**Kick-off: overhead six-axis arc welding robot**

Fabricators who weld frames and large brackets want the floor under the work free for fixtures and trolleys. They need a six-axis MIG welding robot that hangs from an overhead boom. We plan 1,500 a year. Our scope runs from the end of the customer's boom to the contact tip.

**Fixed interfaces**
- The boom is a box 356 mm wide and 304 mm deep. Eight M16 bolts come out of its end from inside, in two rows of four, 50 and 150 mm either side of the centre. The rows are 222 mm apart, evenly about mid-depth.
- The tool flange follows ISO 9409-1-40-4-M6.
- The cell's cabinet has 200 V three-phase servo amplifiers. Welding current, gas and 1.2 mm wire arrive along the boom.

**Targets**
- Payload 6 kg, with its centre up to 50 mm ahead of the tool flange and 50 mm beside its axis.
- Wrist centre reaches at least 1,200 mm from the first axis, which swings at least ±150°.
- At least 130°/s on the three arm axes and 350°/s on the three wrist axes.
- Repeatability ±0.1 mm at the wire.
- Welding at 350 A, 60% duty.
- At most 250 kg hanging on the boom's end, torch included.
- Nothing more than 250 mm above the top of the boom, where the fume hood begins.
- IP54, among spatter and grinding dust.
- The arm must not sag when power fails, since people load parts beneath it.

**Shop and suppliers**
We have machining, gear cutting, sheet metal, welding, painting and assembly. Regular suppliers do iron and light-alloy casting, forging, extrusion, plastics, rubber, heat treatment, grinding and electronics. Motors, reducers, bearings and welding equipment can be bought.

**Design reasoning**

**What hangs, and what it asks**

Two loads govern. With the arm stretched level, gravity loads the shoulder. When the first axis starts and stops, the stretched arm's inertia loads the base. The 250 kg limit covers everything beyond the boom's end, so every kilogram in the arm counts twice: on the boom and on the shoulder motor.

I set the shoulder (J2) 150 mm out from the first axis (J1), with an upper arm of 680 mm, then 534 mm along the forearm with a 100 mm offset at the elbow. Reach is 150 + 680 + √(534² + 100²) = 1,373 mm. At the required 1,200 mm the elbow is still bent, away from the straight position where it can't move the wrist in or out.

**Where the wire feeder and torch cable go**

A feeder on the elbow gives a short torch cable, but its 6.5 kg adds 6.5 × 9.81 × 0.68 = 43 N m to J2. I put it on the boom's nose. On the flat top it would stand 160 mm up in the way of the cable support. On a deck sloping at 38° its case stays within a few millimetres of the boom's top.

The cable then needs carrying. From a fixed rail ending 1.13 m ahead, a wrist stretched out behind would be 1.13 + 1.37 = 2.5 m away, before counting the run from the feeder. So the jib swings on an upright pin on the J1 axis, ±135° in dry bushes, and the cable draws it round. A spring balancer takes up the slack. Paint adds about 0.1 mm to each side of the jib's 40 mm rail, and a strap of just that size wouldn't pass over it, so the balancer's strap is 0.3 mm clear at the top and on both sides. Its screw draws it up against the rail's underside. The cable is 2.7 m long and the stretched arm uses 2.5 m. At 60% duty, 350 A heats like 350 × √0.6 = 271 A, which is 3.9 A/mm² on 70 mm² supply cable.

**Keeping the harness inside**

Motors in line with every axis would be simplest, but then the harness runs outside. Round a base column of 138 mm radius, 340° of travel means 0.82 m of cable wrapping and unwrapping among spatter. I use hollow reducers at J1, J3 and J4, with the motors beside the axis and a spur pair between. J2 has its motor in line, and the harness passes it in a hanging loop.

The spur pairs sit before the reducers, which divide their play. At J1, 0.15 mm of backlash on a 72.75 mm pitch radius becomes 0.15 / 72.75 / 36.6 × 1,373 = 0.08 mm at the wrist, and 0.10 mm at the wire, up to 410 mm further out. That is a large share of the allowance, so the flanks are ground after hardening.

J5 could have its motor on the side of the wrist, but that would reach at least 160 mm from the forearm's centre, against 85 mm over the present covers. The motor lies inside the forearm instead and drives through a bevel gearbox and a toothed belt. J6's small motor sits in the wrist housing.

**Torque, axis by axis**

Motor torque times ratio, before losses:

- J1: 4.5 × 114.5 = 515 N m
- J2: 4.5 × 145.6 = 655 N m
- J3: 1.75 × 128.1 = 224 N m
- J4: 1.27 × 70.3 = 89 N m
- J5: 0.64 × 60 = 38 N m
- J6: 0.32 × 50 = 16 N m

After losses and reducer limits I rate them at 430, 550, 185, 58, 22 and 7 N m.

From my link masses, J2 holds an estimated 418 N m and J3 111 N m with the payload at full reach. The payload's centre is √(150² + 50²) = 158 mm from J5, so J4 and J5 see 6 × 9.81 × 0.158 = 9.3 N m plus a little for the wrist. J6 sees 2.9 N m. About J1 the stretched arm has roughly 50 kg m². The 980 N m peak gives about 20 rad/s², so 130°/s takes just over 0.1 s, before the rotor's own inertia.

At 5,000 rpm, J2 could turn at 206°/s and J4 at 427°/s. I set 150, 160 and 170°/s for the arm and 400, 400 and 520°/s for the wrist.

The bolted joints carry torque by friction. At J1, six M12 at 53 kN on a 57 mm radius hold 6 × 53 × 57 × 0.15 = 2,700 N m against 980. At J2, ten M10 hold 10 × 36 × 50 × 0.15 = 2,700 N m against 1,300. These flanges are centred by their pilots alone. One dowel in a radial slot sets the angle of each, because two round dowels would fight the pilot.

**Iron above, aluminium below**

At 1,500 a year, castings suit the links. Base and turret are sand-cast iron: they stay near J1, where mass costs the arm little and stiffness helps. The upper arm, elbow housing, nose, forearm and wrist housing are gravity die cast A356, aged to T6. The upper arm's casting is about 15 kg. In iron the same shape would be near 40 kg and use up the mass allowance.

The upper arm is open, with crossed ribs 75 mm deep on a web of 15 to 17 mm, so it needs no core. A closed box would resist twist better. Forearm and wrist are cored, since motors and cables run inside. Pressure die casting would rule out those sand cores.

Gears are hobbed from 16MnCr5. The encoder caps, elbow cover and cable cover are moulded in PC-ABS, and sheet-metal pieces are laser cut. The boom's nose is welded S235. Its 22 mm pad stands 4 mm proud and is faced, tapped and reamed after welding and stress relief, so weld distortion doesn't reach the robot's foot.

**Stops, brakes and wires**

All six motors have spring-applied brakes. J1's stop takes the drive's peak torque at 117 mm, which is 980 / 0.117 = 8.4 kN. It is a soft steel stem that stays elastic to 13 kN, bends in a full-speed collision and is then replaced.

J2's stop lies past 160°, where the arm would already be in the fume hood. The controller therefore keeps J2 within ±90° and the wrist centre at least 820 mm below the boom's underside, which is 300 mm below J2. The torch and its wire reach 410 mm from the wrist centre, so even a torch that points straight up stays 410 mm below the boom, and the elbow stays 290 mm below it. The jib's balancer hangs down 29 mm, which leaves the torch 380 mm to stop in. At full speed J2 and J3 together lift the wrist at 2.79 × 1.22 + 2.97 × 0.54 = 5.0 m/s. About J2 that is 5.0 / 1.22 = 4.1 rad/s, on about 50 kg m². J2's peak of 1,300 N m, helped by some 400 N m of gravity on the rising arm, stops it in 50 × 4.1 / 1,700 = 0.12 s and 300 mm. The motor's rotor adds about 12 kg m² at J2, which makes it some 350 mm: too near 380 mm to rely on untested. The high poses are lost, and the reach at this height is 150 + √(1,223² − 300²) = 1,336 mm.

Power and encoder wires enter through two lever connectors with 42 and 18 poles, so they can't be swapped. A small board in the rear box shares out encoder supply and battery backup. O-rings, oil seals, gaskets and foam strips close the joints.

**Building and servicing it**

The J1 reducer goes into the turret on the bench. The turret is lowered onto the base, which stands on its foot, and bolted from inside, through the side window. Upper arm, elbow and J4 reducer follow. Forearm and wrist are built separately and held by eight M5 reached from outside, so they come off without opening the wrist. Grommets and clamps close round the harness after it is laid. In the cell, the robot is set on two dowels under the boom's nose and held by four M16; feeder, jib and torch follow.

**Check against the brief**

The model that follows doesn't yet include proof of sound iron castings or a tested life for the twisted harness. Both hold up its release.

- Payload 6 kg: met on rated torque; J2 is tightest, at an estimated 418 of 550 N m.
- Reach: met, 1,336 mm within the height limit against 1,200 mm. J1 swing: met, ±170° against ±150°.
- Speed: met by motor speed, at least 150°/s and 400°/s against 130°/s and 350°/s; cycle times under load to be tested.
- Repeatability ±0.1 mm: to be tested. J1's gear play is the main risk; if it shows, the pair must be matched for less.
- 350 A at 60%: torch and neck are rated for 350 A; the duty and the heating of the cable are to be tested.
- Mass: not yet shown. The budget is 211 kg; my sum of the links is 14 kg higher, giving 225 of 250 kg. The torch cable and supply lines aren't in it, so they must be added up before release and the first robot must be weighed.
- Height above the boom: met by the structure, 190 of 250 mm at the jib's pivot screw, and by the arm under the controller's height limit. Without that limit, J2 at 160° would let the wrist centre rise 639 + 543 − 520 − 304 = 358 mm above the boom's top. After a power failure the brakes alone must stop the arm short of the jib's balancer. That distance and the powered stop's are to be tested before release, and the limit lowered if either passes 380 mm.
- IP54: to be tested, above all at the foam strips of the rear box and elbow cover.
- No sag on power failure: brakes on every axis; drop to be tested.
- Boom bolts: met, eight M16 nuts 50 and 150 mm either side of the centre, in rows 222 mm apart. Tool flange: met, four M6 on a 40 mm circle round a 25 mm bore. Supply: met, all six motors are for 200 V.
- 1,500 a year: the processes suit it; not costed.

Some weak spots stay open. The harness twists 170° in 360 mm at J3, or 470° per metre, far more than jacketed robot cable allows, so it is an overhaul part. Unless a cable rated for such a twist is found, its free length must grow. It carries 200 V and earth wires, and also twists 190° in 424 mm at J4 and 170° in 440 mm at J1, so a twisting test of all three lengths must set a replacement interval well short of the first broken wire. J3 reaches its far end only with J2 leaned over, and the controller must enforce that. The torch cable has only 0.2 m to spare, so it must be tried at both ends of J1 and lengthened if it draws tight. Play in the motor keys, the mould's shut-off at the elbow cover's opening, and possible voids in base, turret and gear cover all need attention at first samples. Base and turret carry the arm above people, so their first castings must be X-rayed and cut up, and the thick sections fed or thinned until no void lies in the load's path.

design.py (build123d, millimetres) builds the pieces and their assembly, and ends with product, the parts list, where each made piece names the folder of its shop programs. Its other words: bodies: what moves as one, the first standing still; joins: how the copies of a body hold; joints: a tree, each at 0 in the pose drawn; holds_by: the pair that keeps a setting, or hand, or load; stops: copies that meet at the end of a range; couples: gears, screws, belts and cables; cables: drawn only; order: each copy with the way it comes from, and how far; show: about six seconds of the product at work; stands: false if it is held, hung or bolted down; mounted: what a wall, door or bench holds; in_place: wound, tied or threaded where it sits; yearly: how many are made in a year; spec: the ratings, loads, sizes and flows of such a product; drives: what moves each axis; tools: tool points with their payload; harnesses: wires and cables with their ends, holds and runs, cut to length. Part 1 of 6:

FILE: design.py
"""Six-axis arc welding robot, 6 kg payload, hanging under the nose of a boom with its MIG torch."""

import math
from bisect import bisect
from collections import namedtuple
from functools import cache
from itertools import accumulate

from build123d import *


# Every link is drawn as on a floor-standing robot: X forward, Y to the side of the upper arm, Z away from the mounting face.
PX, NX, PY, NY, PZ, NZ = (1, 0, 0), (-1, 0, 0), (0, 1, 0), (0, -1, 0), (0, 0, 1), (0, 0, -1)

# A machined feature. kind: face, pocket (size: width, height, corner radius), recess, bore (H7, with lead-in), drill, blind (drilled, with its point), ream, slot (size: width, length, direction), tap, tap through, nut (the hole for a weld nut), tick (an engraved line).
# out points out of the metal; at lists its places on the face; it goes depth into the face and clears what stands above it.
Cut = namedtuple("Cut", "kind out at size depth above", defaults=(0, 0))
Gear = namedtuple("Gear", "module teeth start end")
Round = namedtuple("Round", "outside inside", defaults=((),))
Motor = namedtuple("Motor", "side length flange pilot pilot_h pcd screw shaft collar collar_l shaft_l key end_thread encoder encoder_l")
Bearing = namedtuple("Bearing", "bore outside width")
Pulley = namedtuple("Pulley", "teeth flange")
Diamond = namedtuple("Diamond", "d shank head play")
Post = namedtuple("Post", "spigot sunk body shoulder head top screw screw_seat")


def sin(degrees):
    return math.sin(math.radians(degrees))


def cos(degrees):
    return math.cos(math.radians(degrees))


def ring(centre, axis, pcd, angles):
    """Places on a pitch circle about an axis."""
    u, v = (PY, PZ) if axis[0] else (PX, PZ) if axis[1] else (PX, PY)
    return [tuple(Vector(centre) + (Vector(u) * cos(a) + Vector(v) * sin(a)) * pcd / 2) for a in angles]


def level(points, axis, value):
    """The same places, on another level along an axis."""
    return [tuple(value if a else c for a, c in zip(axis, p)) for p in points]


def stepped(start, *steps):
    """(diameter, z) corners of a turned outline, from steps of (diameter, z at the step's end)."""
    return tuple(corner for (d, end), begin in zip(steps, (start, *(z for _, z in steps))) for corner in ((d, begin), (d, end)))


def centres(a, b):
    return a.module * (a.teeth + b.teeth) / 2


def tips(gear):
    return gear.module * (gear.teeth + 2)


def pulley_r(pulley):
    return pulley.teeth * BELT_PITCH / (2 * math.pi) - BELT_CORD


def zero_mark(out, at, size, depth=0.5):
    """One of the two lines that meet when a joint stands at zero. They find the motor's turn; its encoder gives the place within the turn"""
    return Cut("tick", out, [at], size, depth, 0.5)


def dowel_slot(out, at, centre, d):
    """A flange is centred by its pilot. An ISO 2338 m6 dowel only clocks it, in a slot that points at the pilot's centre; its width is held within 0.02"""
    return Cut("slot", out, [at], (d + PILOT_PLAY, d + SLOT_ROOM, tuple((Vector(at) - Vector(centre)).normalized())), DOWEL_DEPTH[d] + 0.5)


def post_socket(post, at, out=PY):
    return Cut("bore", out, [at], post.spigot, post.sunk + 1), Cut("tap", out, [tuple(Vector(at) - Vector(out) * (post.sunk + 1))], post.screw, post.screw + 7)


def seal_shaft(flange, thick, d, length, bore, lead):
    """A flanged cable tube. Its far end is the track of an oil seal, and a cone that takes lead off the diameter opens the lip."""
    cone = round(lead / 2 * cos(SEAL_CONE) / sin(SEAL_CONE), 1)
    return Round((*stepped(0, (flange, thick), (d, length - cone)), (d - lead, length)), stepped(0, (bore, length)))


def clip_height(bundle):
    return bundle / 2 + CLIP_WALL


# ---- Axes and pose
J2_OUT, J2_HIGH, UPPER_ARM, ELBOW_OFFSET, FOREARM_LENGTH, WRIST_LENGTH = 150, 520, 680, 100, 534, 100
POSE = {"J1": 0, "J2": -63, "J3": -66, "J4": 0, "J5": 9, "J6": 0}
# J3 folds the wrist equally near to the shoulder both ways; the controller's J2/J3 limit keeps it off the turret and its motors
# These are the joints' own ends. The controller also keeps J2 within 90 degrees either way and the wrist centre 820 below the mounting face, clear of jib, boom and fume hood
TRAVEL = {"J1": (-170, 170), "J2": (-90, 160), "J3": (-90, 250), "J4": (-190, 190), "J5": (-140, 140), "J6": (-360, 360)}
MOUNT_HEIGHT = 983.6  # the mounting face, above the lowest point of the hanging arm

# ---- Shop sizes
DRAFT, STOCK, LEAD_IN, SLIDE, PILOT_PLAY, RUN_PLAY, DRILL_POINT = 1.5, 3, 0.5, 0.02, 0.04, 0.1, 140
BACKLASH = 0.05  # modules off each gear's teeth: 0.125 to 0.15 a mesh, which takes up 0.17 to 0.2 of error in the centres
END_FLOAT, SEAL_CONE, SEAL_TRACK = 1, 20, 20  # room for the wave washer behind a floating outer ring; degrees of a seal shaft's lead-in, and its hardened length
PITCH = {3: 0.5, 4: 0.7, 5: 0.8, 6: 1, 8: 1.25, 10: 1.5, 12: 1.75, 16: 2}
CLEAR = {3: 3.4, 4: 4.5, 5: 5.5, 6: 6.6, 8: 9, 10: 11, 12: 13.5, 16: 18}
CAP_HEAD = {3: (5.5, 2.5), 4: (7, 3), 5: (8.5, 4), 6: (10, 5), 8: (13, 6), 10: (16, 8), 12: (18, 10), 16: (24, 14)}  # ISO 4762: head, key
BUTTON_HEAD = {3: (5.7, 1.65, 2), 4: (7.6, 2.2, 2.5), 5: (9.5, 2.75, 3), 6: (10.5, 3.3, 4), 8: (14, 4.4, 5), 10: (17.5, 5.5, 6)}  # ISO 7380: head, height, key
WASHERS = {5: (5.3, 10, 1), 8: (8.4, 16, 1.6), 10: (10.5, 20, 2), 12: (13, 24, 2.5)}  # ISO 7089, 300 HV
DOWEL_DEPTH = {4: 6, 6: 6, 8: 12, 10: 12}  # ISO 2338: half of a dowel's length lies in each piece
SLOT_ROOM = 1  # along a dowel's slot
SHANK_TIGHT = 0.02  # the p6 shank of a diamond pin in its reamed hole
CORD, GROOVE_DEPTH, GROOVE_WIDTH = 2, 1.55, 2.8  # O-rings in face grooves
OUTLET_SEAL = (10.7, 16, 1.5)  # bonded washer under the plug of the J1 grease outlet
EARTH_SLEEVE, EARTH_CLEAR = (6.4, 12, 6), 13  # it stands on the bare casting, clear of plate and gasket, so that an earth lug is clamped by metal alone
SERRATED = {5: (5.3, 10, 0.6), 6: (6.4, 11, 0.7)}  # DIN 6798 A, on the earth lugs; drawn without their teeth
WELD_NUTS = {3: (4.5, 7.5, 3, 0.55), 4: (6, 9, 3.5, 0.65), 5: (7, 10, 4, 0.7), 6: (8, 11, 5, 0.75), 16: (18.8, 24, 13, 1.8)}  # DIN 929 weld nuts: hole, flats, height, pilot
CORNERS = (45, 135, 225, 315)
CLIP_WALL, CLIP_FOOT, CLIP_WIDTH, CLIP_REACH = 3, 2, 12, 9

# ---- Servo motors with brake and absolute encoder
BIG_MOTOR = Motor(110, 181, 14, 95, 5, 130, 8, 19, 24, 18, 55, 6, 6, 68, 32)
J3_MOTOR = Motor(80, 105, 8, 70, 3, 90, 6, 11, 15, 8, 24, 4, 4, 60, 19)
J4_MOTOR = Motor(60, 88, 7, 50, 3, 70, 5, 11, 15, 8, 24, 4, 4, 52, 18)
J5_MOTOR = Motor(60, 78, 7, 50, 3, 70, 4, 8, 12, 4, 18, 3, 0, 52, 18)
J6_MOTOR = Motor(40, 88, 5, 30, 2, 46, 3, 8, 10, 4, 20, 3, 0, 36, 14)
INPUT_HUBS, SET_SCREW_Z, SET_SCREW_L = {J5_MOTOR: (28, 16.5, 4.1), J6_MOTOR: (29, 20, 0.5)}, 6, 3  # diameter, length, bevel
CAP_FLATS, CAP_DIAGONAL, CAP_HEIGHT, CAP_WALL, CAP_RIM, CAP_RIM_DIAGONAL = 90, 81, 38, 2.5, 97, 101
CAP_RINGS = (18, 46)
CAP_SCREWS = ring((0, 0, CAP_WALL), PZ, 91, CORNERS)
ENCODER_SOCKET_Z, ENCODER_SOCKET_OUT, ENCODER_PLUG = 14, 62, (21, 60)
PLUG_KNEE, PLUG_BEND, PLUG_TAIL = 90, 20, 46  # the J2 encoder's plug is angled
POWER_SOCKET_Z, POWER_SOCKET_OUT, POWER_PLUG = -150, 69, (28, 24, 50)
MOTOR_SOCKETS, MOTOR_SOCKET_HIGH = {J3_MOTOR: ((9, -92), (-9, -92)), J4_MOTOR: ((-9, -78), (9, -78)), J5_MOTOR: ((-7, -14), (-7, -27))}, 1.5  # y, z of power and of encoder

# ---- Bearings and oil seals
J1_BEARING, J3_BEARING, J5_BEARING, IDLER_BEARING = Bearing(60, 78, 10), Bearing(40, 52, 7), Bearing(40, 52, 7), Bearing(12, 28, 8)
J1_SEAL, TUBE_SEAL, J4_SEAL, J5_SEAL = Bearing(50, 62, 7), Bearing(30, 40, 5), Bearing(28, 35, 4), Bearing(40, 52, 7)

# ---- Gears and belt. All lie between a motor and its reducer, which divides their play by its ratio
# The flanks are ground to ISO 1328 grade 6 after case hardening; the teeth are drawn and hobbed at their ground size
J1_PINION, J1_GEAR = Gear(1.5, 31, 30, 46), Gear(1.5, 97, 0, 14)
SMALL_PINION, J3_GEAR = Gear(1.25, 24, 8, 22), Gear(1.25, 84, 0, 12)
J4_PINION, J4_GEAR = Gear(1.25, 37, 8, 22), Gear(1.25, 51, 0, 12)
DRIVE_PULLEY, J5_PULLEY, PULLEY_BORE, PULLEY_FLAT, PULLEY_WIDTH = Pulley(40, 0), Pulley(30, 32), 8, 3.5, 9  # the small pulley's flanges guide the belt, which slides onto the plain large one
BELT_PITCH, BELT_WIDTH, BELT_BACK, BELT_CORD = 3, 6, 1.26, 0.38  # 3GT; back and cord above the pulley's tips
J1_RATIO, J2_RATIO, J3_RATIO, J4_RATIO, J5_RATIO, J6_RATIO = 36.6, 145.6, 36.6, 50, 80, 50  # of the bought reducers

# ---- Base
FOOT, FOOT_THICK, FOOT_CORNER, FOOT_PITCH = 340, 18, 24, 290
COLUMN_R, COLUMN_WALL, COLUMN_ROOF, BASE_TOP = 138, 8, 278, 300
GUSSET_FOOT, GUSSET_TOP, GUSSET_HEIGHT = (436, 88, 42), (236, 50, 22), 96
BOSS_HALF, BOSS_FACE, BOSS_TOP, BOSS_SLOPE = 78, -138, 250, 52
DUCT_HALF, DUCT_FACE, DUCT_TOP = 85, -172, 150
SIDE_WINDOW, SIDE_WINDOW_Z, DUCT_WINDOW, DUCT_WINDOW_Z = (100, 136, 12), 164, (96, 84, 12), 78
J1_CARRIER_D, J1_CARRIER_PCD, J1_SEAT, J1_STOP_R = 150, 114, 296, 117
FOOT_BOLTS = [(x * FOOT_PITCH / 2, y * FOOT_PITCH / 2, FOOT_THICK - 2) for x in (-1, 1) for y in (-1, 1)]  # M16
PLATE_SCREWS = [(x, BOSS_FACE, z) for x in (-62, 62) for z in (60, 148, 236)] + [(0, BOSS_FACE, 48)]
BOX_SCREWS = [(DUCT_FACE, y, z) for y in (-60, 60) for z in (40, 118)]
BOND_AT = (DUCT_FACE, 60, 79)  # the earth wire's own screw
EARTH_AT = (40, BOSS_FACE, 81)  # for the cell's earth lead
BLANK_AT, BLANK_D = (-38, 107), 16
J1_CARRIER_BOLTS = ring((0, 0, J1_SEAT), PZ, J1_CARRIER_PCD, range(0, 360, 60))  # from inside the base, where a spanner reaches them through the side window
J1_CARRIER_GRIP, J1_CARRIER_DOWEL = J1_SEAT - COLUMN_ROOF - 2, ring((0, 0, J1_SEAT), PZ, J1_CARRIER_PCD, [90])[0]
J1_CARRIER_THREADS = Cut("tap", NZ, J1_CARRIER_BOLTS, 12, 25)
J1_CASE_PCD = 180
J1_ACCESS = ring((0, 0, BASE_TOP), PZ, J1_CASE_PCD, [22.5])[0]  # turning J1 brings each bolt of the reducer's case over this plugged hole
PIN_HOLES = [(x, y, 0) for x in (-75, 75) for y in (-158, 158)]  # a diagonal pair takes the dowels of the mounting face
J1_CRANKS = ring((0, 0, J1_SEAT), PZ, J1_CARRIER_PCD, (30, 210))
J1_OUTLET = (J1_CRANKS[1][0], -115, 287)  # grease goes in at the turret, rises through the reducer's crank bores and leaves here
# The J1 stop is a soft stem, let into the base. It stays elastic to 13 kN, against 8.4 of the drive's peak torque. Hit at full speed it bends at 26 kN,
# takes the 220 J of arm and rotor within 5 degrees of J1, and is renewed; its pads only quieten a touch
STOP_X, STOP_THICK, STOP_HALF, STOP_SUNK, STOP_FOOT, STOP_HIGH, STOP_ROOT, STOP_NOSE, STOP_PAD = -112, 20, 38, 6, 16, 50, 8.5, 6, (20, 14, 3)
STOP_SIDE = [(STOP_HALF - PILOT_PLAY, 0, 1), (STOP_HALF - PILOT_PLAY, STOP_FOOT, 1), (STOP_ROOT, STOP_FOOT, 6.5), (STOP_NOSE, STOP_HIGH - STOP_PAD[1] - 1, 6.5), (STOP_NOSE, STOP_HIGH, 1)]
STOP_BLOCK = [*STOP_SIDE, *((-y, z, r) for y, z, r in STOP_SIDE[::-1])]
STOP_SEAT = BASE_TOP - STOP_SUNK
STOP_BOLTS = [(STOP_X, y, STOP_SEAT) for y in (-28, 28)]
STOP_BLOCK_CUTS = [Cut("drill", PY, [(y, STOP_FOOT, STOP_THICK / 2) for _, y, _ in STOP_BOLTS], CLEAR[10], STOP_FOOT)]
BASE_CUTS = [
    Cut("ream", NZ, PIN_HOLES, 8, FOOT_THICK + 1),
    Cut("face", NZ, [(0, 0, 0)], (380, 360), 0, 4),
    Cut("face", PZ, [(0, 0, BASE_TOP)], (280, 280), 0, 4),
    Cut("recess", PZ, FOOT_BOLTS, 40, 0, 34),
    Cut("drill", NZ, level(FOOT_BOLTS, PZ, 0), CLEAR[16], FOOT_THICK),
    Cut("bore", PZ, [(0, 0, BASE_TOP)], J1_CARRIER_D, BASE_TOP - J1_SEAT),
    Cut("bore", PZ, [(0, 0, J1_SEAT)], 72, 4),
    Cut("recess", PZ, [(0, 0, J1_SEAT - 4)], 52, 16),
    Cut("recess", NZ, level(J1_CARRIER_BOLTS, PZ, J1_SEAT - J1_CARRIER_GRIP), 26, 0, 3),
    Cut("drill", PZ, J1_CARRIER_BOLTS, CLEAR[12], J1_SEAT - COLUMN_ROOF),
    dowel_slot(PZ, J1_CARRIER_DOWEL, (0, 0, J1_SEAT), 10),
    Cut("drill", PZ, [J1_ACCESS], BLANK_D, BASE_TOP - COLUMN_ROOF),
    Cut("pocket", PZ, [(STOP_X - 8, 0, BASE_TOP)], (50, 2 * STOP_HALF, 6.5), STOP_SUNK),
    Cut("tap through", PZ, STOP_BOLTS, 10, 22),
    Cut("drill", PZ, J1_CRANKS[1:], 6, J1_SEAT - J1_OUTLET[2]),
    zero_mark(PZ, (0, -107, BASE_TOP), (1, 12)),
    Cut("recess", NY, [J1_OUTLET], 20, 0, 12),
    Cut("tap", NY, [J1_OUTLET], 10, 13),
    Cut("blind", NY, [J1_OUTLET], 8.5, 89),
    Cut("pocket", NY, [(0, BOSS_FACE, 156)], (160, 240, 11), 0, 14),
    Cut("pocket", NY, [(0, BOSS_FACE, SIDE_WINDOW_Z)], SIDE_WINDOW, 22),
    Cut("tap", NY, PLATE_SCREWS[:6], 6, 10),
    Cut("tap through", NY, PLATE_SCREWS[6:], 6, 10),
    Cut("tap", NY, [EARTH_AT], 6, 11),
    Cut("face", NX, [(DUCT_FACE, 0, 75)], (190, 170), 0, 8),
    Cut("pocket", NX, [(DUCT_FACE, 0, DUCT_WINDOW_Z)], DUCT_WINDOW, 24),
    Cut("tap", NX, [*BOX_SCREWS, BOND_AT], 6, 11),
]

# ---- Battery plate, rear box and junction board
PLATE_SIZE, PLATE_Z, PLATE_THICK = (144, 206, 8), 143, 3
GASKET_SHEET, GASKET = 1.5, 1.2  # free, and as the screws squeeze it
PLATE_FACE = BOSS_FACE - GASKET - PLATE_THICK
BATTERY_Z, BATTERY_SIDE, BATTERY_BODY, BATTERY_DEEP, BATTERY_FLANGE, BATTERY_LID = 193, 78, 60, 46, 6, 7
CELL_D, CELL_L, CELL_PITCH = 26.2, 50, 28  # IEC LR14
BATTERY_SCREWS, LID_SCREWS = [(x, y) for x in (-22, 22) for y in (-34.5, 34.5)], [(-34.5, 0), (34.5, 0)]
BOX_FRONT, BOX_BACK, BOX_FLOOR, BOX_TOP, BOX_HALF, SHEET, LIP = DUCT_FACE - GASKET, -290, 12, 190, 116, 2, 20
LIP_FROM, LIP_TO, HOOD_PLAY, FOAM, FOAM_BITE = 26, 176, 0.3, 6, 1.6  # foam strip, and how far a cover squeezes it
HOOD_SCREWS = [(x, z) for x in (BOX_FRONT - 13, BOX_BACK + 13) for z in (45, 105, 165)]
PANEL_SCREWS = [(BOX_BACK + 13, y) for y in (-100, 0, 100)]
SOCKET_Y, SOCKET_Z, SOCKET_CUT, SOCKET_PITCH, SOCKET_HIGH = 51, 64, (65, 35), (83, 32), 28  # size 10B bulkhead housing
PEG_D, PEG_HIGH = 4, 6  # the locking pegs of its hood
POWER_POLES, SIGNAL_POLES = 42, 18  # the two inserts don't mate with each other's plug
INSERTS = {POWER_POLES: (6, 7, (5.5, 4.4)), SIGNAL_POLES: (3, 6, (6.6, 7))}  # rows, columns, pitches
AIR_AT, AIR_D = (-40, 140), 12
BOARD_AT, BOARD_SIZE, BOARD_THICK, BOARD_PITCH, BOARD_SPACER = (-226, -52), (64, 96), 1.6, (54, 86), 8
ENCODER_NETS = {joint: (f"{joint}_D+", f"{joint}_D-", "+5V", "0V", "VBAT", "SCREEN") for joint in POSE}
ENCODER_HEADERS = {"J1": ("J1", "J2"), "J4": ("J3", "J4", "J5", "J6")}  # the board's reference, and the axes that plug in there
PANEL_HEADER = [*(f"{joint}_D{sign}" for joint in POSE for sign in "+-"), "+5V", "0V", "SCREEN", "SCREEN"]
BASE_CLIP_Z, MAIN_BUNDLE, ARM_BUNDLE, WRIST_BUNDLE, J6_BUNDLE = 104, 17, 12, 7, 3.5
BRACKET_THICK, BRACKET_WIDTH, BOX_GASKET, FRAME_WINDOW, SOCKET_BACK, AIR_FITTING = 3, 18, (150, 116, 8), (90, 56, 12), 8, 14
BRACKET_SCREWS = [(BOX_FRONT, y, BASE_CLIP_Z) for y in (28, 39)]
BOARD_SPACERS = [(BOARD_AT[0] + x * BOARD_PITCH[0] / 2, BOARD_AT[1] + y * BOARD_PITCH[1] / 2, BOX_FLOOR + SHEET) for x in (-1, 1) for y in (-1, 1)]
SOCKET_SCREWS = [(BOX_BACK, middle + y * SOCKET_PITCH[0] / 2, SOCKET_Z + z * SOCKET_PITCH[1] / 2) for middle in (-SOCKET_Y, SOCKET_Y) for y in (-1, 1) for z in (-1, 1)]
BASE_CLIP_SCREW = (MAIN_BUNDLE / 2 + CLIP_REACH, clip_height(MAIN_BUNDLE), BASE_CLIP_Z)
PLATE_THREADS = [Cut("tap through", PZ, [(x, BATTERY_Z + y, PLATE_THICK) for x, y in BATTERY_SCREWS], 3, PLATE_THICK)]
SPACER_NUTS = [Cut("nut", NZ, level(BOARD_SPACERS, PZ, BOX_FLOOR), 3, SHEET)]
FRAME_NUTS = [Cut("nut", NX, level(BRACKET_SCREWS, PX, BOX_FRONT - SHEET), 4, SHEET), Cut("nut", NZ, [(x, y, BOX_FLOOR) for x, y in PANEL_SCREWS], 4, SHEET),
              *(Cut("nut", out, [(x, out[1] * (2 * SHEET - BOX_HALF), z) for x, z in HOOD_SCREWS[:3]], 4, SHEET) for out in (NY, PY))]
PANEL_NUTS = [Cut("nut", PX, level(SOCKET_SCREWS, PX, BOX_BACK + SHEET), 4, SHEET), *(Cut("nut", out, [(x, out[1] * (2 * SHEET - BOX_HALF), z) for x, z in HOOD_SCREWS[3:]], 4, SHEET) for out in (NY, PY))]
BASE_BRACKET_NUT = [Cut("nut", PY, level([BASE_CLIP_SCREW], PY, BASE_CLIP_SCREW[1] + BRACKET_THICK), 5, BRACKET_THICK)]

# ---- J1 and turret
J1_RING_D, J1_RING_BOTTOM, TABLE_BOTTOM, TABLE_TOP, TABLE_R, PAD_TOP = 200, 302, 348, 397, 116, 421
J1_PILOT, J1_GEAR_Z, J1_ROOF, J1_WELL = 160, 358, 375, 386
J1_SEAL_Z = J1_ROOF + J1_BEARING.width + END_FLOAT
J1_INPUT_FROM, J1_CARRIER_RING, J1_CASE_RING, J1_CASE_GRIP = 326, 136, 162, 35
J1_MOTOR_ANGLE = 247
J1_MOTOR_AT = ring((0, 0, PAD_TOP), PZ, 2 * centres(J1_PINION, J1_GEAR), [J1_MOTOR_ANGLE])[0]
J1_MOTOR_SCREWS = ring(J1_MOTOR_AT, PZ, BIG_MOTOR.pcd, CORNERS)
J1_CASE_BOLTS, FIXTURE_HOLES = (ring((0, 0, TABLE_BOTTOM), PZ, J1_CASE_PCD, angles) for angles in (range(0, 360, 45), (112.5, 292.5)))  # in blind holes, outside the grease
J1_CASE_DOWEL = FIXTURE_HOLES[0]
J1_GEAR_SCREWS = ring((0, 0, J1_GEAR.end), PZ, 79, range(0, 360, 60))
PAD_FRONT, PAD_BACK = -149, 42
MOTOR_PAD = [(-99, 342, 14), (25, 342, 14), (25, PAD_TOP + 7, 7), (-99, PAD_TOP + 7, 7)]
EYE_LUG, EYE_LUG_HALF = [(-178, 374, 5), (-100, 366, 5), (-100, 401, 5), (-178, 401, 5)], 46
SHOULDER_R, SHOULDER_FACE, J2_MOTOR_FACE, HOOD_DEPTH = 108, 30, -11, 46
SHOULDER = [(50, 368, 8), (124, 352, 8), (163, 394, 12), (J2_OUT, J2_HIGH, SHOULDER_R)]  # circles that the outline wraps
HOOD = [(78, 384, 6), (123, 355, 8), (161, 395, 11), (206, 458, 24), (245, 520, 10), (92, 492, 8)]
HOOD_POCKET = [(137, 408, 8), (J2_OUT + 2, J2_HIGH, 87)]
CHIN_POCKET = [(131, 380, 5), (151, 400, 5), (122, 408, 5)]  # on the far side
J2_MOTOR_SCREWS = ring((J2_OUT, J2_MOTOR_FACE, J2_HIGH), PY, BIG_MOTOR.pcd, CORNERS)
J2_CASE_D, J2_PILOT, J2_CASE_PCD, J2_CASE_ANGLES, J2_CARRIER_D = 198, 160, 182, range(15, 360, 30), 148
J2_FLANGE, J2_INPUT_LENGTH, J2_CASE_RING, J2_CARRIER_RING = 40, 72, 164, 134
J2_CASE_BOLTS = ring((J2_OUT, SHOULDER_FACE, J2_HIGH), PY, J2_CASE_PCD, J2_CASE_ANGLES)
# The J2 and J3 stops bear their drive's peak torque at under a third of their yield; one that is hit at full speed is renewed
BUFFER_D, BUFFER_H, BUFFER_THREAD, STUD = 20, 16, 12, 12
STRIKER, LONG_POST, SHORT_POST = Post(22, 22, 26, 3, 20, 18, 6, 11), Post(32, 28, 36, 50, 25, 68, 8, 48), Post(22, 26, 26, 24, 18, 41, 6, 22)
J1_STOP_AT, J2_STOP_R, SLEEVE_D = (J1_STOP_R, 0, TABLE_BOTTOM), 118, 40
J2_STOP_AT = ring((J2_OUT, SHOULDER_FACE, J2_HIGH), PY, 2 * J2_STOP_R, [235])[0]
EYES, EYE_STUD = [(-142, y, 398) for y in (-26, 26)], 17
STAND_SCREWS = [(-66, y, PAD_TOP) for y in (6, 28)]
J1_GREASE = [(J1_MOTOR_AT[0] + x, PAD_FRONT + 2, 380) for x in (13, -13)]
TURRET_CUTS = [
    Cut("face", NZ, [(10, -15, TABLE_BOTTOM)], (290, 296), 0, 7),
    Cut("bore", NZ, [(0, 0, TABLE_BOTTOM)], J1_PILOT, J1_ROOF - TABLE_BOTTOM),
    Cut("bore", NZ, [(0, 0, J1_ROOF)], J1_BEARING.outside + SLIDE, J1_SEAL_Z - J1_ROOF),
    Cut("bore", NZ, [(0, 0, J1_SEAL_Z)], J1_SEAL.outside, J1_SEAL.width),
    *post_socket(STRIKER, J1_STOP_AT, NZ),
    Cut("tap", NZ, J1_CASE_BOLTS, 10, 22.5),
    dowel_slot(NZ, J1_CASE_DOWEL, (0, 0, TABLE_BOTTOM), 10),
    Cut("drill", NZ, FIXTURE_HOLES, 6.5, TABLE_TOP - TABLE_BOTTOM),  # to hold the turret on the mill, and to push the reducer off its pilot
    Cut("pocket", PZ, [(-42, -54, PAD_TOP)], (138, 216, 11), 0, 8),
    Cut("recess", PZ, [(0, 0, PAD_TOP)], 54, 29),
    Cut("bore", PZ, [J1_MOTOR_AT], BIG_MOTOR.pilot, 7),
    Cut("recess", PZ, level([J1_MOTOR_AT], PZ, PAD_TOP - 7), 86, PAD_TOP - 7 - J1_WELL),
    Cut("recess", PZ, level([J1_MOTOR_AT], PZ, J1_WELL), 54, 32),
    Cut("recess", PZ, EYES, 28, 0, 4),
    Cut("tap", PZ, EYES, 10, EYE_STUD + 2.5),
    Cut("tap", PZ, J1_MOTOR_SCREWS, 8, 18),
    Cut("tap", PZ, STAND_SCREWS, 6, 14),
    Cut("pocket", PY, [(J2_OUT + 1, SHOULDER_FACE, 522)], (236, 244, 11), 0, 4),
    Cut("bore", PY, [(J2_OUT, SHOULDER_FACE, J2_HIGH)], J2_PILOT, 6),
    Cut("bore", NY, [(J2_OUT, J2_MOTOR_FACE, J2_HIGH)], BIG_MOTOR.pilot, 24),
    Cut("tap", PY, J2_CASE_BOLTS, 8, 18),
    *post_socket(LONG_POST, J2_STOP_AT),
    Cut("recess", NY, [(J2_OUT, J2_MOTOR_FACE, J2_HIGH)], 156, 0, 4),
    Cut("tap", NY, J2_MOTOR_SCREWS, 8, 18),
    Cut("recess", NY, J1_GREASE, 16, 0, 3),
    Cut("tap", NY, J1_GREASE, 6, 10),
    Cut("drill", NY, J1_GREASE, 5, 42),
]
STAND_CLIP_Z, LOOP_CLIP = 530, (-72, 112)
STAND_LEFT, STAND_FOOT_RIGHT, STAND_FOOT_END = -100, -44, 124
STAND = [(STAND_LEFT, PAD_TOP - 1, 0), (STAND_FOOT_RIGHT, PAD_TOP - 1, 0), (STAND_FOOT_RIGHT, 446, 4), (30, 476, 6), (30, 546, 6), (-24, 546, 6), (STAND_LEFT, 450, 6)]
STAND_CLIP_SCREW, LOOP_CLIP_SCREW = (MAIN_BUNDLE / 2 + CLIP_REACH, -clip_height(MAIN_BUNDLE), STAND_CLIP_Z), (LOOP_CLIP[0] - ARM_BUNDLE / 2 - CLIP_REACH, LOOP_CLIP[1], PAD_TOP + BRACKET_THICK)
STAND_NUTS = [Cut("nut", NY, level([STAND_CLIP_SCREW], PY, STAND_CLIP_SCREW[1] - BRACKET_THICK), 5, BRACKET_THICK), Cut("nut", NZ, level([LOOP_CLIP_SCREW], PZ, PAD_TOP), 5, BRACKET_THICK)]
J1_TUBE = seal_shaft(72 - PILOT_PLAY, 4, J1_SEAL.bore, 108, 42, 3.5)
J1_GEAR_BLANK = Round(stepped(0, (tips(J1_GEAR), J1_GEAR.end), (66, J1_ROOF - J1_GEAR_Z)), stepped(0, (J1_BEARING.bore, J1_ROOF - J1_GEAR_Z)))
J1_GEAR_CUTS = [Cut("drill", PZ, J1_GEAR_SCREWS, CLEAR[5], J1_GEAR.end), Cut("recess", PZ, J1_GEAR_SCREWS, 10, 5)]
J1_PINION_BLANK = Round(stepped(0, (34, J1_PINION.start), (tips(J1_PINION), J1_PINION.end)), stepped(0, (BIG_MOTOR.shaft, 37.5), (26, J1_PINION.end)))

# ---- Upper arm: J2 at the origin, J3 on Z
ARM_INNER, ARM_RIBS, ARM_PARTING, ARM_WEB, ARM_OUTER, HUB_FLOOR, PILOT_DEPTH = 95, 100, 142, 175, 190, 115, 3  # 90 deep, for 300 N/mm sideways at the flange
J2_LENGTH, J2_ARM_PCD = ARM_INNER + PILOT_DEPTH - SHOULDER_FACE, 100
ARM_OUTLINE = [(0, 0, 102), (398, 425, -300), (66, 592, 54), (0, UPPER_ARM, 76), (-264, 497, -240), (-664, 350, -640)]  # circles; a negative radius is a hollow
ARM_POCKETS = [  # between the crossed ribs
    [(37, 318, 5), (70, 484, 9), (6, 484, 9)], [(-28, 172, 5), (20, 296, 6), (-9.5, 434, 5), (-664, 350, -650)], [(84, 176, 5), (85, 437, 5), (54, 296, 6)],
    [(-24, 138, 10), (72, 138, 10), (37, 270, 5)], [(-3, 514, 7), (26, 512, 6), (-2, 540, 6)], [(52, 513, 6), (90, 510, 7), (86, 530, 6)],
]
HUB_POCKETS = [[(0, 0, 86), (60, 100, 18), (-28, 100, 18)], [(0, UPPER_ARM, 62), (-6, 566, 12), (88, 564, 12), (66, 592, 40)], [(36, 534, 9), (36, 572, 22)]]  # on the far side
J2_LUGS = ring((0, 81, 0), PY, 2 * J2_STOP_R, (54, 126))  # their tips; they meet the sleeve of the turret's stop post
J3_BUFFERS = [(24, ARM_INNER, 561), (90, ARM_INNER, 556)]
J2_ARM_BOLTS = ring((0, HUB_FLOOR, 0), PY, J2_ARM_PCD, [middle + a for middle in (90, 270) for a in (-48, -24, 0, 24, 48)])
J2_ARM_SEAT = (0, ARM_INNER + PILOT_DEPTH, 0)
J2_DOWEL = ring(J2_ARM_SEAT, PY, J2_ARM_PCD, [24])[0]
J2_GREASE = ring((0, HUB_FLOOR, 0), PY, J2_ARM_PCD, (0, 180))
J3_CARRIER_D, J3_ARM_PCD, J3_ARM_ANGLES = 118, 86, range(0, 360, 45)
J3_ARM_BOLTS = ring((0, HUB_FLOOR, UPPER_ARM), PY, J3_ARM_PCD, J3_ARM_ANGLES)
TUBE_PCD, TUBE_ANGLES = 44, (0, 180)
J3_TUBE_SCREWS = ring((0, HUB_FLOOR, UPPER_ARM), PY, TUBE_PCD, TUBE_ANGLES)
CABLE_LINE, ARM_CLIPS = 37, (182, 500)
ARM_COVER_FROM, ARM_COVER_TO, ARM_COVER_WIDTH, ARM_SPACER = 172, 512, 86, 25
ARM_SPACERS = [(CABLE_LINE + x, ARM_OUTER, z) for x in (-28, 28) for z in (235, 460)]
ARM_CLIP_SCREWS = [(CABLE_LINE - ARM_BUNDLE / 2 - CLIP_REACH, ARM_OUTER, z) for z in ARM_CLIPS]
ARM_EARTH = (CABLE_LINE + 18, ARM_OUTER, 290)  # the arm carries no motor, so it has an earth wire of its own, under the cover
ARM_CUTS = [
    Cut("face", NY, [(14, ARM_INNER, 650)], (210, 230), 0, 4),
    Cut("recess", NY, [(0, ARM_INNER, 0)], 176, 0, 4),
    Cut("bore", NY, [(0, ARM_INNER, 0)], J2_CARRIER_D, PILOT_DEPTH),
    Cut("bore", NY, [(0, ARM_INNER, UPPER_ARM)], J3_CARRIER_D, PILOT_DEPTH),
    Cut("bore", NY, [(0, ARM_INNER + PILOT_DEPTH, UPPER_ARM)], TUBE_SEAL.bore, 21),
    Cut("tap", NY, J3_BUFFERS, BUFFER_THREAD, STUD + 3),
    dowel_slot(NY, J2_DOWEL, J2_ARM_SEAT, 10),
    zero_mark(NY, (93, ARM_RIBS, 0), (8, 1)),
    zero_mark(NY, (0, ARM_RIBS, UPPER_ARM - 86), (1, 12)),
    Cut("pocket", PY, [(CABLE_LINE, ARM_OUTER, (ARM_COVER_FROM + ARM_COVER_TO) / 2)], (92, 356, 11), 0, 4),
    Cut("recess", PY, [(0, HUB_FLOOR, 0)], 124, 0, 4),
    Cut("recess", PY, [(0, HUB_FLOOR, UPPER_ARM)], 104, 0, 4),
    Cut("drill", PY, J2_ARM_BOLTS, CLEAR[10], 18),
    Cut("drill", PY, J3_ARM_BOLTS, CLEAR[8], 18),
    Cut("tap through", NY, level(J2_GREASE, PY, ARM_INNER + PILOT_DEPTH), 6, 20),
    Cut("tap", PY, J3_TUBE_SCREWS, 4, 9),
    Cut("tap", PY, [*ARM_SPACERS, *ARM_CLIP_SCREWS, ARM_EARTH], 5, 9),
]

# ---- Elbow: J3 at the origin, J4 along X above it
ELBOW_INNER, ELBOW_PARTING, ELBOW_OUTER, J3_ROOF, J3_GEAR_Y = 12, 30, 48, 27, 41
ELBOW_OUTLINE = [(0, 0, 83), (-59, -53, 15), (0, 0, 83), (108, -47, 22), (118, 140, 12), (-59, 137, 15)]
ELBOW_POCKETS = [  # on the far side
    [(-64, 60, 5), (0, 0, -81), (86, 2, 4.5), (65, -17.5, -23), (73.5, -44.5, 4.5), (0, 0, -81), (56, -67, 5),
     (113, -50, 8), (114, 12, 6), (110, 43, -21), (96, 66, -12), (80, 138, 8), (-58, 134, 9)], [(-65, -56, 4.5), (-61, -60, 4.5)]]
CASE_POCKETS = [[(-57, 116, 6), (-58, 140, 6), (-74, 140, 6), (-72, 131, 6)]]  # under the nose
CASE_BACK, CASE_FRONT, CASE_NEAR, CASE_FAR, CASE_LOW, CASE_HIGH, CASE_FLOOR = 90, 126, -89, 54, 35, 155, 98
J3_CASE_D, J3_PILOT, J3_CASE_PCD, J3_CASE_LENGTH = 160, 124, 146, 44
J3_LENGTH, J3_BOLT_GRIP, J3_CASE_RING, J3_CARRIER_RING = ARM_INNER + PILOT_DEPTH - ELBOW_OUTER, 32, 128, 104
J3_SEAL_Y = J3_ROOF - J3_BEARING.width - END_FLOAT
J3_MOTOR_ANGLE, J4_MOTOR_ANGLE = -15, 210
J3_CASE_ANGLES = [J3_MOTOR_ANGLE + 22.5 + a for a in range(0, 360, 45)]
J3_CASE_BOLTS = ring((0, ELBOW_OUTER, 0), PY, J3_CASE_PCD, J3_CASE_ANGLES)
J3_MOTOR_AT = ring((0, ELBOW_INNER, 0), PY, 2 * centres(SMALL_PINION, J3_GEAR), [J3_MOTOR_ANGLE])[0]
J3_MOTOR_SCREWS = ring(J3_MOTOR_AT, PY, J3_MOTOR.pcd, CORNERS)
J3_GEAR_SCREWS = ring((0, 0, J3_GEAR.end), PZ, 64, range(0, 360, 60))
J3_STOP_AT = (110, 52, 43)
J4_MOTOR_AT = ring((CASE_BACK, 0, ELBOW_OFFSET), PX, 2 * centres(J4_PINION, J4_GEAR), [J4_MOTOR_ANGLE])[0]
J4_MOTOR_SCREWS, PINION_WELL = ring(J4_MOTOR_AT, PX, J4_MOTOR.pcd, CORNERS), 56
NOSE_PILOT, NOSE_FLANGE, NOSE_LENGTH, NOSE_D = 88, 10, 18, 113
NOSE_HOLES = [(42, 43), (-42, 43), (46, -38), (-76, 14), (-80, -40), (-12, -58)]  # from the J4 axis; a key reaches them past the reducer
NOSE_SCREWS = [(CASE_FRONT, y, ELBOW_OFFSET + z) for y, z in NOSE_HOLES]
COVER_DEPTH, COVER_WALL, COVER_BEVEL_FROM, COVER_BEVEL = 133, 3, 45, 29
COVER_OUTLINE = [(-73, -67, 14), (CASE_FRONT, -67, 20), (CASE_FRONT, 32, 8), (87, 32, 3), (87, 151, 10), (-73, 151, 14)]
RIM_SEAL, COVER_RIM, NOTCH_FRONT, NOTCH_NEAR, NOTCH_TOP = (5, 3), ELBOW_INNER - 2, 110, -78.6, 122
COVER_SPACERS = [(114, ELBOW_INNER, -4), (-56, ELBOW_INNER, -52), (20, ELBOW_INNER, 33)]
COVER_FLUTE, FLUTE_DEPTH = [(72, -7, 1.5), (COVER_SPACERS[0][0], COVER_SPACERS[0][2], 6)], 0.8  # it leads to the front screw
ELBOW_BRACKET_SCREWS = [(x, ELBOW_INNER, -32) for x in (-44, -28)]
ELBOW_CLIP_Y, J4_CLIP_X = -72, -36
J3_TWIST = 360  # from the elbow's clamp the harness lies this far along the J3 axis, which twists it by 470 degrees a metre
ELBOW_BRACKET = [(-52, 0, 5), (-28, ELBOW_CLIP_Y - 9, 5), (3, ELBOW_CLIP_Y - 9, 3), (3, ELBOW_CLIP_Y + 8, 3), (-20, -20, 4), (-20, ELBOW_INNER + 1, 0), (-52, ELBOW_INNER + 1, 0)]
ELBOW_CLIP_SCREW = (-ARM_BUNDLE / 2 - CLIP_REACH, ELBOW_CLIP_Y, -clip_height(ARM_BUNDLE))
ELBOW_BRACKET_NUT = [Cut("nut", NZ, level([ELBOW_CLIP_SCREW], PZ, ELBOW_CLIP_SCREW[2] - BRACKET_THICK), 5, BRACKET_THICK)]
J4_CLIP_SCREW = (J4_CLIP_X, ELBOW_INNER, ELBOW_OFFSET + WRIST_BUNDLE / 2 + CLIP_REACH)
J3_GREASE, J4_GREASE = (CASE_FRONT, 21, J3_MOTOR_AT[2]), (110, CASE_NEAR + 2, J4_MOTOR_AT[2])
J3_DRAIN, J4_DRAIN = (-81, 36, 0), (112, CASE_FAR - 1, ELBOW_OFFSET)  # opened while grease is pumped in
AIR_OUTLET = (-50, ELBOW_INNER, 126)
ELBOW_CUTS = [
    Cut("recess", PY, [(0, ELBOW_OUTER, 0)], 176, 0, 4),
    Cut("recess", PY, [J3_STOP_AT], SHORT_POST.body + 2, 0, 3),
    Cut("bore", PY, [(0, ELBOW_OUTER, 0)], J3_PILOT, ELBOW_OUTER - J3_ROOF),
    Cut("bore", PY, [(0, J3_ROOF, 0)], J3_BEARING.outside + SLIDE, J3_ROOF - J3_SEAL_Y),
    Cut("bore", PY, [(0, J3_SEAL_Y, 0)], TUBE_SEAL.outside, TUBE_SEAL.width),
    Cut("recess", PY, [(0, J3_SEAL_Y - TUBE_SEAL.width, 0)], 33, 6),
    Cut("tap", PY, J3_CASE_BOLTS, 6, 15),
    *post_socket(SHORT_POST, J3_STOP_AT),
    Cut("pocket", NY, [(CASE_BACK - 12, ELBOW_INNER, 95)], (24, 160, 10.5), 0, 104),
    Cut("pocket", NY, [(107, ELBOW_INNER, CASE_LOW - 12)], (74, 24, 11), 0, 104),
    Cut("pocket", NY, [(-8, ELBOW_INNER, 35)], (180, 270, 11), 0, 4),
    Cut("pocket", NY, [(102, ELBOW_INNER, -30)], (76, 112, 11), 0, 4),
    Cut("bore", NY, [J3_MOTOR_AT], J3_MOTOR.pilot, 4),
    Cut("recess", NY, level([J3_MOTOR_AT], PY, ELBOW_INNER + 4), 36, 28),
    Cut("tap", NY, J3_MOTOR_SCREWS, 6, 9.5),
    Cut("tap", NY, COVER_SPACERS + ELBOW_BRACKET_SCREWS + [J4_CLIP_SCREW], 5, 9),
    Cut("tap through", NY, [AIR_OUTLET], 6, 20),
    Cut("recess", NY, [J4_GREASE], 14, 0, 3),
    Cut("tap through", NY, [J4_GREASE], 6, 14),
    Cut("face", PX, [(CASE_FRONT, -18, 42)], (160, 240), 0, 6),
    Cut("bore", PX, [(CASE_FRONT, 0, ELBOW_OFFSET)], NOSE_PILOT, CASE_FRONT - CASE_FLOOR),
    Cut("recess", PX, level([J4_MOTOR_AT], PX, CASE_FRONT), PINION_WELL, CASE_FRONT - CASE_FLOOR),
    Cut("bore", PX, [(CASE_FLOOR, 0, ELBOW_OFFSET)], J4_SEAL.outside, J4_SEAL.width),
    Cut("recess", PX, [(CASE_FLOOR - J4_SEAL.width, 0, ELBOW_OFFSET)], 31, 9),
    Cut("bore", PX, level([J4_MOTOR_AT], PX, CASE_FLOOR), J4_MOTOR.pilot, 9),
    Cut("recess", PX, level(J4_MOTOR_SCREWS[1:], PX, CASE_FRONT), 8, CASE_FRONT - CASE_FLOOR),  # the way in for the tap
    Cut("tap through", PX, level(J4_MOTOR_SCREWS, PX, CASE_FLOOR), 5, CASE_FLOOR - CASE_BACK),
    Cut("tap", PX, NOSE_SCREWS, 6, 13),
    Cut("tap", PX, [J3_GREASE], 6, 10),
    Cut("drill", PX, [J3_GREASE], 5, 45),
    *(cut for out, at, wall in ((NX, J3_DRAIN, 22), (PY, J4_DRAIN, 12)) for cut in (Cut("recess", out, [at], 14, 0, 3), Cut("tap through", out, [at], 6, wall))),
]
J3_TUBE = seal_shaft(54, 4, TUBE_SEAL.bore - PILOT_PLAY, 110, 25, 2.5)
J3_TUBE_CUTS = [Cut("drill", NZ, ring((0, 0, 0), PZ, TUBE_PCD, TUBE_ANGLES), CLEAR[4], 4)]
J3_GEAR_BLANK = Round(stepped(0, (tips(J3_GEAR), J3_GEAR.end), (44, J3_GEAR_Y - J3_ROOF)), stepped(0, (J3_BEARING.bore, J3_GEAR_Y - J3_ROOF)))
J3_GEAR_CUTS = [Cut("drill", PZ, J3_GEAR_SCREWS, CLEAR[4], J3_GEAR.end), Cut("recess", PZ, J3_GEAR_SCREWS, 8, 5)]

SMALL_PINION_BLANK = Round(stepped(0, (22, SMALL_PINION.start), (tips(SMALL_PINION), SMALL_PINION.end)), stepped(0, (J3_MOTOR.shaft, 16.5), (17, SMALL_PINION.end)))

# ---- J4: nose, reducer, spindle and gears, each along its own Z
# A hollow-shaft strain wave unit of size 25: flange 110 with 12 M4 on 102, output 85 with 16 M4 on 77, hollow 29
J4_CASE_D, J4_CASE_PCD, J4_PILOT, J4_CASE_GRIP, J4_OUTPUT_D, J4_OUTPUT_PCD, J4_HOLLOW, J4_INPUT_D, J4_GEAR_BORE, J4_GEAR_HUB = 110, 102, 67, 21, 85, 77, 29, 52, 35, 19
J4_CASE_SCREWS = ring((0, 0, NOSE_LENGTH), PZ, J4_CASE_PCD, range(0, 360, 30))
NOSE_CUTS = [
    Cut("face", PZ, [(0, 0, NOSE_LENGTH)], (120, 120), 0, 4),
    Cut("bore", PZ, [(0, 0, NOSE_LENGTH)], J4_PILOT, NOSE_LENGTH + PILOT_DEPTH + 1),
    Cut("tap", PZ, J4_CASE_SCREWS, 4, 10.5),
    Cut("recess", PZ, [(x, y, NOSE_FLANGE - 1) for x, y in NOSE_HOLES], 12, 0, 10),
    Cut("face", NZ, [(-18, -5, -PILOT_DEPTH)], (160, 140), 0, 3),
    Cut("spigot", NZ, [(0, 0, 0)], (NOSE_PILOT - PILOT_PLAY, 226), 0, PILOT_DEPTH),
    Cut("drill", NZ, [(x, y, 0) for x, y in NOSE_HOLES], CLEAR[6], NOSE_FLANGE),
]
SPINDLE_X, FOREARM_ROOT, SPINDLE_SEAT, J4_TUBE_FLANGE, J4_TUBE_BORE, J4_OUTPUT_SUNK = 170, 182, 2, 3, 22, 4.5
# The forearm is screwed on from outside, in a pocket above and one below, where a straight key passes along its narrow sides
ROOT_D, ROOT_PILOT, ROOT_PCD, ROOT_DOWEL_PCD, ROOT_GRIP, ROOT_POCKET, ROOT_FLOOR = 112, 66, 102, 96, 9, (30, 54, 5.5), 43  # the root flares by 6 a side to the size of the reducer
ROOT_ANGLES = [middle + a for middle in (90, 270) for a in (-18, -6, 6, 18)]
SPINDLE_FACE, J4_OUTPUT_END = FOREARM_ROOT - SPINDLE_X, SPINDLE_X + SPINDLE_SEAT - CASE_FRONT
SPINDLE_END = SPINDLE_FACE + 4
SPINDLE = Round(stepped(0, (ROOT_D, SPINDLE_FACE), (ROOT_PILOT - PILOT_PLAY, SPINDLE_END)), stepped(0, (J4_OUTPUT_D, SPINDLE_SEAT), (36.2, SPINDLE_SEAT + J4_TUBE_FLANGE), (J4_TUBE_BORE, SPINDLE_END)))
SPINDLE_SCREWS, J4_DOWELS, J4_OUTPUT_SCREWS = (ring((0, 0, SPINDLE_FACE), PZ, pcd, angles) for pcd, angles in (
    (ROOT_PCD, ROOT_ANGLES), (ROOT_DOWEL_PCD, (0, 180)), (J4_OUTPUT_PCD, [22.5 * (k + 0.5) for k in range(16)])))
SPINDLE_CUTS = [Cut("tap through", PZ, SPINDLE_SCREWS, 5, SPINDLE_FACE), Cut("drill", PZ, J4_OUTPUT_SCREWS, CLEAR[4], SPINDLE_FACE - SPINDLE_SEAT), Cut("recess", PZ, J4_OUTPUT_SCREWS, 8, J4_OUTPUT_SUNK),
                Cut("ream", PZ, J4_DOWELS, 6, DOWEL_DEPTH[6]), zero_mark(PZ, (-ROOT_D / 2, 0, SPINDLE_FACE), (5, 1), 2)]
J4_OUTPUT_THREADS = Cut("tap", PZ, level(J4_OUTPUT_SCREWS, PZ, J4_OUTPUT_END), 4, 8)
J4_TUBE = seal_shaft(36, J4_TUBE_FLANGE, J4_SEAL.bore, 86, J4_TUBE_BORE, 2.5)
J4_GEAR_SCREWS = ring((0, 0, 0), PZ, 44, range(0, 360, 60))
J4_GEAR_BLANK = Round(stepped(0, (tips(J4_GEAR), J4_GEAR.end), (J4_INPUT_D, J4_GEAR_HUB)), stepped(0, (J4_GEAR_BORE, J4_GEAR_HUB)))
J4_GEAR_CUTS = [Cut("drill", NZ, J4_GEAR_SCREWS, CLEAR[4], J4_GEAR_HUB)]
J4_PINION_BLANK = SMALL_PINION_BLANK._replace(outside=stepped(0, (22, J4_PINION.start), (tips(J4_PINION), J4_PINION.end)))

# ---- Forearm: J5 at the origin. Rows: x, half width, half height, fullness
ROOT = FOREARM_ROOT - FOREARM_LENGTH
FOREARM_ROWS = [(ROOT - 15, ROOT_D / 2, ROOT_D / 2, 2), (ROOT + ROOT_GRIP, 56.5, ROOT_D / 2, 2), (-320, 58, 50, 2.2), (-295, 64, 46, 2.6), (-260, 77, 46, 3.3), (-220, 90, 46, 4.5), (-180, 95, 46, 5),
                (-100, 95, 46, 5), (0, 95, 44, 5), (16, 95, 43.5, 5), (28, 95, 42.5, 5), (37, 95, 38, 5), (43, 95, 30, 5), (45, 95, 21, 5)]
FOREARM_ROOM = [(ROOT - 40, 30, 30, 2), (-334, 30, 30, 2), (-316, 46, 36, 2.2), (-290, 57, 39, 2.7), (-255, 66, 39, 3.6), (-230, 65, 39, 4.6), (-205, 47, 39, 5), (-146, 44, 38, 6), (-126, 33, 33, 8), (-90, 33, 33, 8)]
FORK_ROOT, FORK_GAP, TINE_FLOOR, TINE_FACE, WRIST_HALF, TRUNNION_SEAT = -108, 38, 53, 72, 36, 34
J5_SHAFT_X, BELT_PLANE, IDLER_AT, IDLER_THROW = -137.5, 71.5, (-57, 15.4), 2  # the idler swings on its eccentric stud to tension the belt
J5_SEAT, J5_CASE_D, J5_CASE_GRIP, J5_OUTPUT_D = 48, 70, 10, 40  # the reducer in the near tine
J5_CASE_SCREWS = ring((0, -J5_SEAT, 0), PY, 64, range(15, 360, 30))
TINE_POCKET = [(0, 0, 24), (-104, 0, 23)]
FORK_COVER = [(22, 19, 20), (-100, 20, 20), (-202, 19, 14), (-202, -19, 14), (-100, -20, 20), (22, -19, 20)]
FORK_COVER_THICK, DOME_HEIGHT, GEAR_COVER_SEAT = 4, 12, 8
FORK_SCREWS = [(x, side * z) for x, z in ((30, 28), (-30, 32), (-80, 33)) for side in (-1, 1)] + [(-209, 0)]
FORK_BOLTS, LEAK_PORT = [(-160, -25), (-160, 25)], (-12, 0, DOME_HEIGHT)
BELT_ROOM = [(0, 0, 25), (*FORK_SCREWS[3], -7), (*IDLER_AT, 17), (*FORK_SCREWS[5], -7), (J5_SHAFT_X, 0, 24), (*FORK_BOLTS[1], -7), (-184, 0, 18), (*FORK_BOLTS[0], -7), (J5_SHAFT_X, 0, 24)]
GEAR_COVER_CUTS = [Cut("face", NZ, [(-87, 0, 0)], (270, 90), 0, 2), Cut("tap through", PZ, [LEAK_PORT], 6, FORK_COVER_THICK),
                   *(Cut(kind, PZ, [(x, y, DOME_HEIGHT) for x, y in places], d, depth) for m, places in ((4, FORK_SCREWS), (5, FORK_BOLTS))
                     for kind, d, depth in (("recess", 2 * m + 0.5, DOME_HEIGHT - GEAR_COVER_SEAT), ("drill", CLEAR[m], DOME_HEIGHT)))]
TINE_SLOT, TINE_SLOT_X, TINE_WINDOW, TINE_WINDOW_X = (202, 36, 11), -101, (80, 36, 11), -162
BEVEL_BACK, BEVEL_HALF, BEVEL_FLANGE = -168, 30, 7
BEVEL_SEAT, FORK_RELIEF = 37, 5.5  # the fork's corners are relieved, so that the gearbox's flange lies flat and sealed all round the cored mouth
BEVEL_SCREWS = [(FORK_ROOT, y, z) for y in (-20, 20) for z in (-39, 39)]
FORK_CLIP_SCREW, TINE_CLIP_SCREW = (-160, BEVEL_HALF, -3.5), (-66, TINE_FLOOR, -J6_BUNDLE / 2 - CLIP_REACH)
FOREARM_CUTS = [
    *(cut for out, s, floor in ((NY, -1, J5_SEAT), (PY, 1, TINE_FLOOR)) for cut in (
        Cut("face", out, [(-120, s * TINE_FACE, 0)], (350, 100), 0, 4),
        Cut("pocket", out, [(TINE_SLOT_X, s * TINE_FACE, 0)], TINE_SLOT, TINE_FACE - TINE_FLOOR),
        Cut("bore", out, [(0, s * floor, 0)], J5_BEARING.outside + SLIDE, floor - FORK_GAP + STOCK + 1),
        Cut("tap", out, [(x, s * TINE_FACE, z) for x, z in FORK_SCREWS], 4, 9),
        Cut("tap", out, [(x, s * TINE_FACE, z) for x, z in FORK_BOLTS], 5, 9))),
    Cut("recess", NY, [(0, -TINE_FACE, 0)], J5_CASE_D + 1, TINE_FACE - J5_SEAT),
    Cut("tap", NY, J5_CASE_SCREWS, 3, 7),
    Cut("recess", NY, [(IDLER_AT[0], -TINE_FACE, IDLER_AT[1])], 34, TINE_FACE - TINE_FLOOR),
    Cut("tap", NY, [(IDLER_AT[0] + IDLER_THROW, -TINE_FLOOR, IDLER_AT[1])], 4, 10.5),
    Cut("pocket", NY, [(J5_SHAFT_X + 18, -TINE_FACE, 0)], (82, 48, 22), 7),
    Cut("recess", NY, [(J5_SHAFT_X, -TINE_FLOOR, 0)], 18, 21),
    Cut("recess", PY, [(0, TINE_FACE, 0)], 60, TINE_FACE - TINE_FLOOR),
    Cut("pocket", PY, [(TINE_WINDOW_X, TINE_FLOOR, 0)], TINE_WINDOW, 22),
    Cut("tap", PY, [TINE_CLIP_SCREW], 5, 9),
    Cut("pocket", PZ, [(FORK_ROOT + 90, 0, 47)], (180, 2 * FORK_GAP, 10.5), 94),
    *(cut for out, s in ((PZ, 1), (NZ, -1)) for cut in (
        Cut("pocket", out, [(FORK_ROOT + 6, 0, s * 46.5)], (12, 2 * (BEVEL_SEAT + FORK_RELIEF), FORK_RELIEF), 47),
        Cut("pocket", out, [(ROOT + ROOT_GRIP + ROOT_POCKET[0] / 2, 0, s * ROOT_FLOOR)], ROOT_POCKET, 0, 14))),
    Cut("tap", PX, BEVEL_SCREWS, 4, 10),
    zero_mark(PX, (44, -43, 0), (12, 1)),
    Cut("face", NX, [(ROOT, 0, 0)], (120, 120), 0, 4),
    Cut("bore", NX, [(ROOT, 0, 0)], ROOT_PILOT, 5),
    Cut("drill", NX, ring((ROOT, 0, 0), PX, ROOT_PCD, ROOT_ANGLES), CLEAR[5], ROOT_GRIP + 0.5),
    *(dowel_slot(NX, (ROOT, y, z), (ROOT, 0, 0), 6) for y, z, _ in J4_DOWELS),
]
TRUNNION_HEAD, TRUNNION_PCD = 6, 30
TRUNNION_LENGTH = TRUNNION_HEAD + TINE_FLOOR - TRUNNION_SEAT
TRUNNION = Round(stepped(0, (43.5, TRUNNION_HEAD), (J5_BEARING.bore, TRUNNION_LENGTH)), stepped(0, (13, TRUNNION_LENGTH)))
TRUNNION_SCREWS = ring((0, 0, 0), PZ, TRUNNION_PCD, CORNERS)
TRUNNION_CUTS = [Cut("drill", NZ, TRUNNION_SCREWS, CLEAR[4], TRUNNION_LENGTH), Cut("recess", NZ, TRUNNION_SCREWS, 8, 5)]
IDLER_FACE = BELT_PLANE + IDLER_BEARING.width / 2
IDLER_END, IDLER_FLATS = 3, 10  # the stud stands out of its bearing with flats, by which a spanner sets and holds the tension
IDLER_STUD = Round(stepped(-IDLER_END, (IDLER_BEARING.bore + 0.01, IDLER_BEARING.width), (16, 12), (20, IDLER_FACE - TINE_FLOOR)))
IDLER_STUD_CUTS = [Cut("drill", NZ, [(IDLER_THROW, 0, -IDLER_END)], CLEAR[4], IDLER_END + IDLER_FACE - TINE_FLOOR),
                   Cut("pocket", NZ, [(0, side * (IDLER_FLATS / 2 + 4), -IDLER_END) for side in (-1, 1)], (20, 8, 3.5), IDLER_END)]
PULLEY_FACE = BELT_PLANE + PULLEY_WIDTH / 2
J5_SHAFT_SHOULDER, J5_SHAFT_END, J5_SHAFT_FLAT = PULLEY_FACE - BEVEL_HALF, 70, 4
J5_SHAFT = Round(stepped(0, (PULLEY_BORE - SLIDE, PULLEY_WIDTH), (14, J5_SHAFT_SHOULDER), (10 - SLIDE, J5_SHAFT_END)))
J5_SHAFT_CUTS = [Cut("tap", PZ, [(0, 0, J5_SHAFT_END)], 4, 11), Cut("pocket", PX, [(J5_SHAFT_FLAT, 0, J5_SHAFT_SHOULDER + 21)], (26, 36, 5.5), 0, 2),
                 Cut("pocket", PX, [(PULLEY_FLAT, 0, PULLEY_WIDTH - 11)], (26, 20, 5.5), 0, 2)]

# ---- Wrist: J5 at the origin, J6 along X
WRIST_BACK, WRIST_FRONT, WRIST_BODY, WRIST_HIGH, WRIST_ROOM, WRIST_BOSS, J6_D, J6_PILOT = -74, 36, 29, 32, 45, 54, 74, 58
J6_PCD, J6_ANGLES = 66, [22.5 + a for a in range(0, 360, 45)]
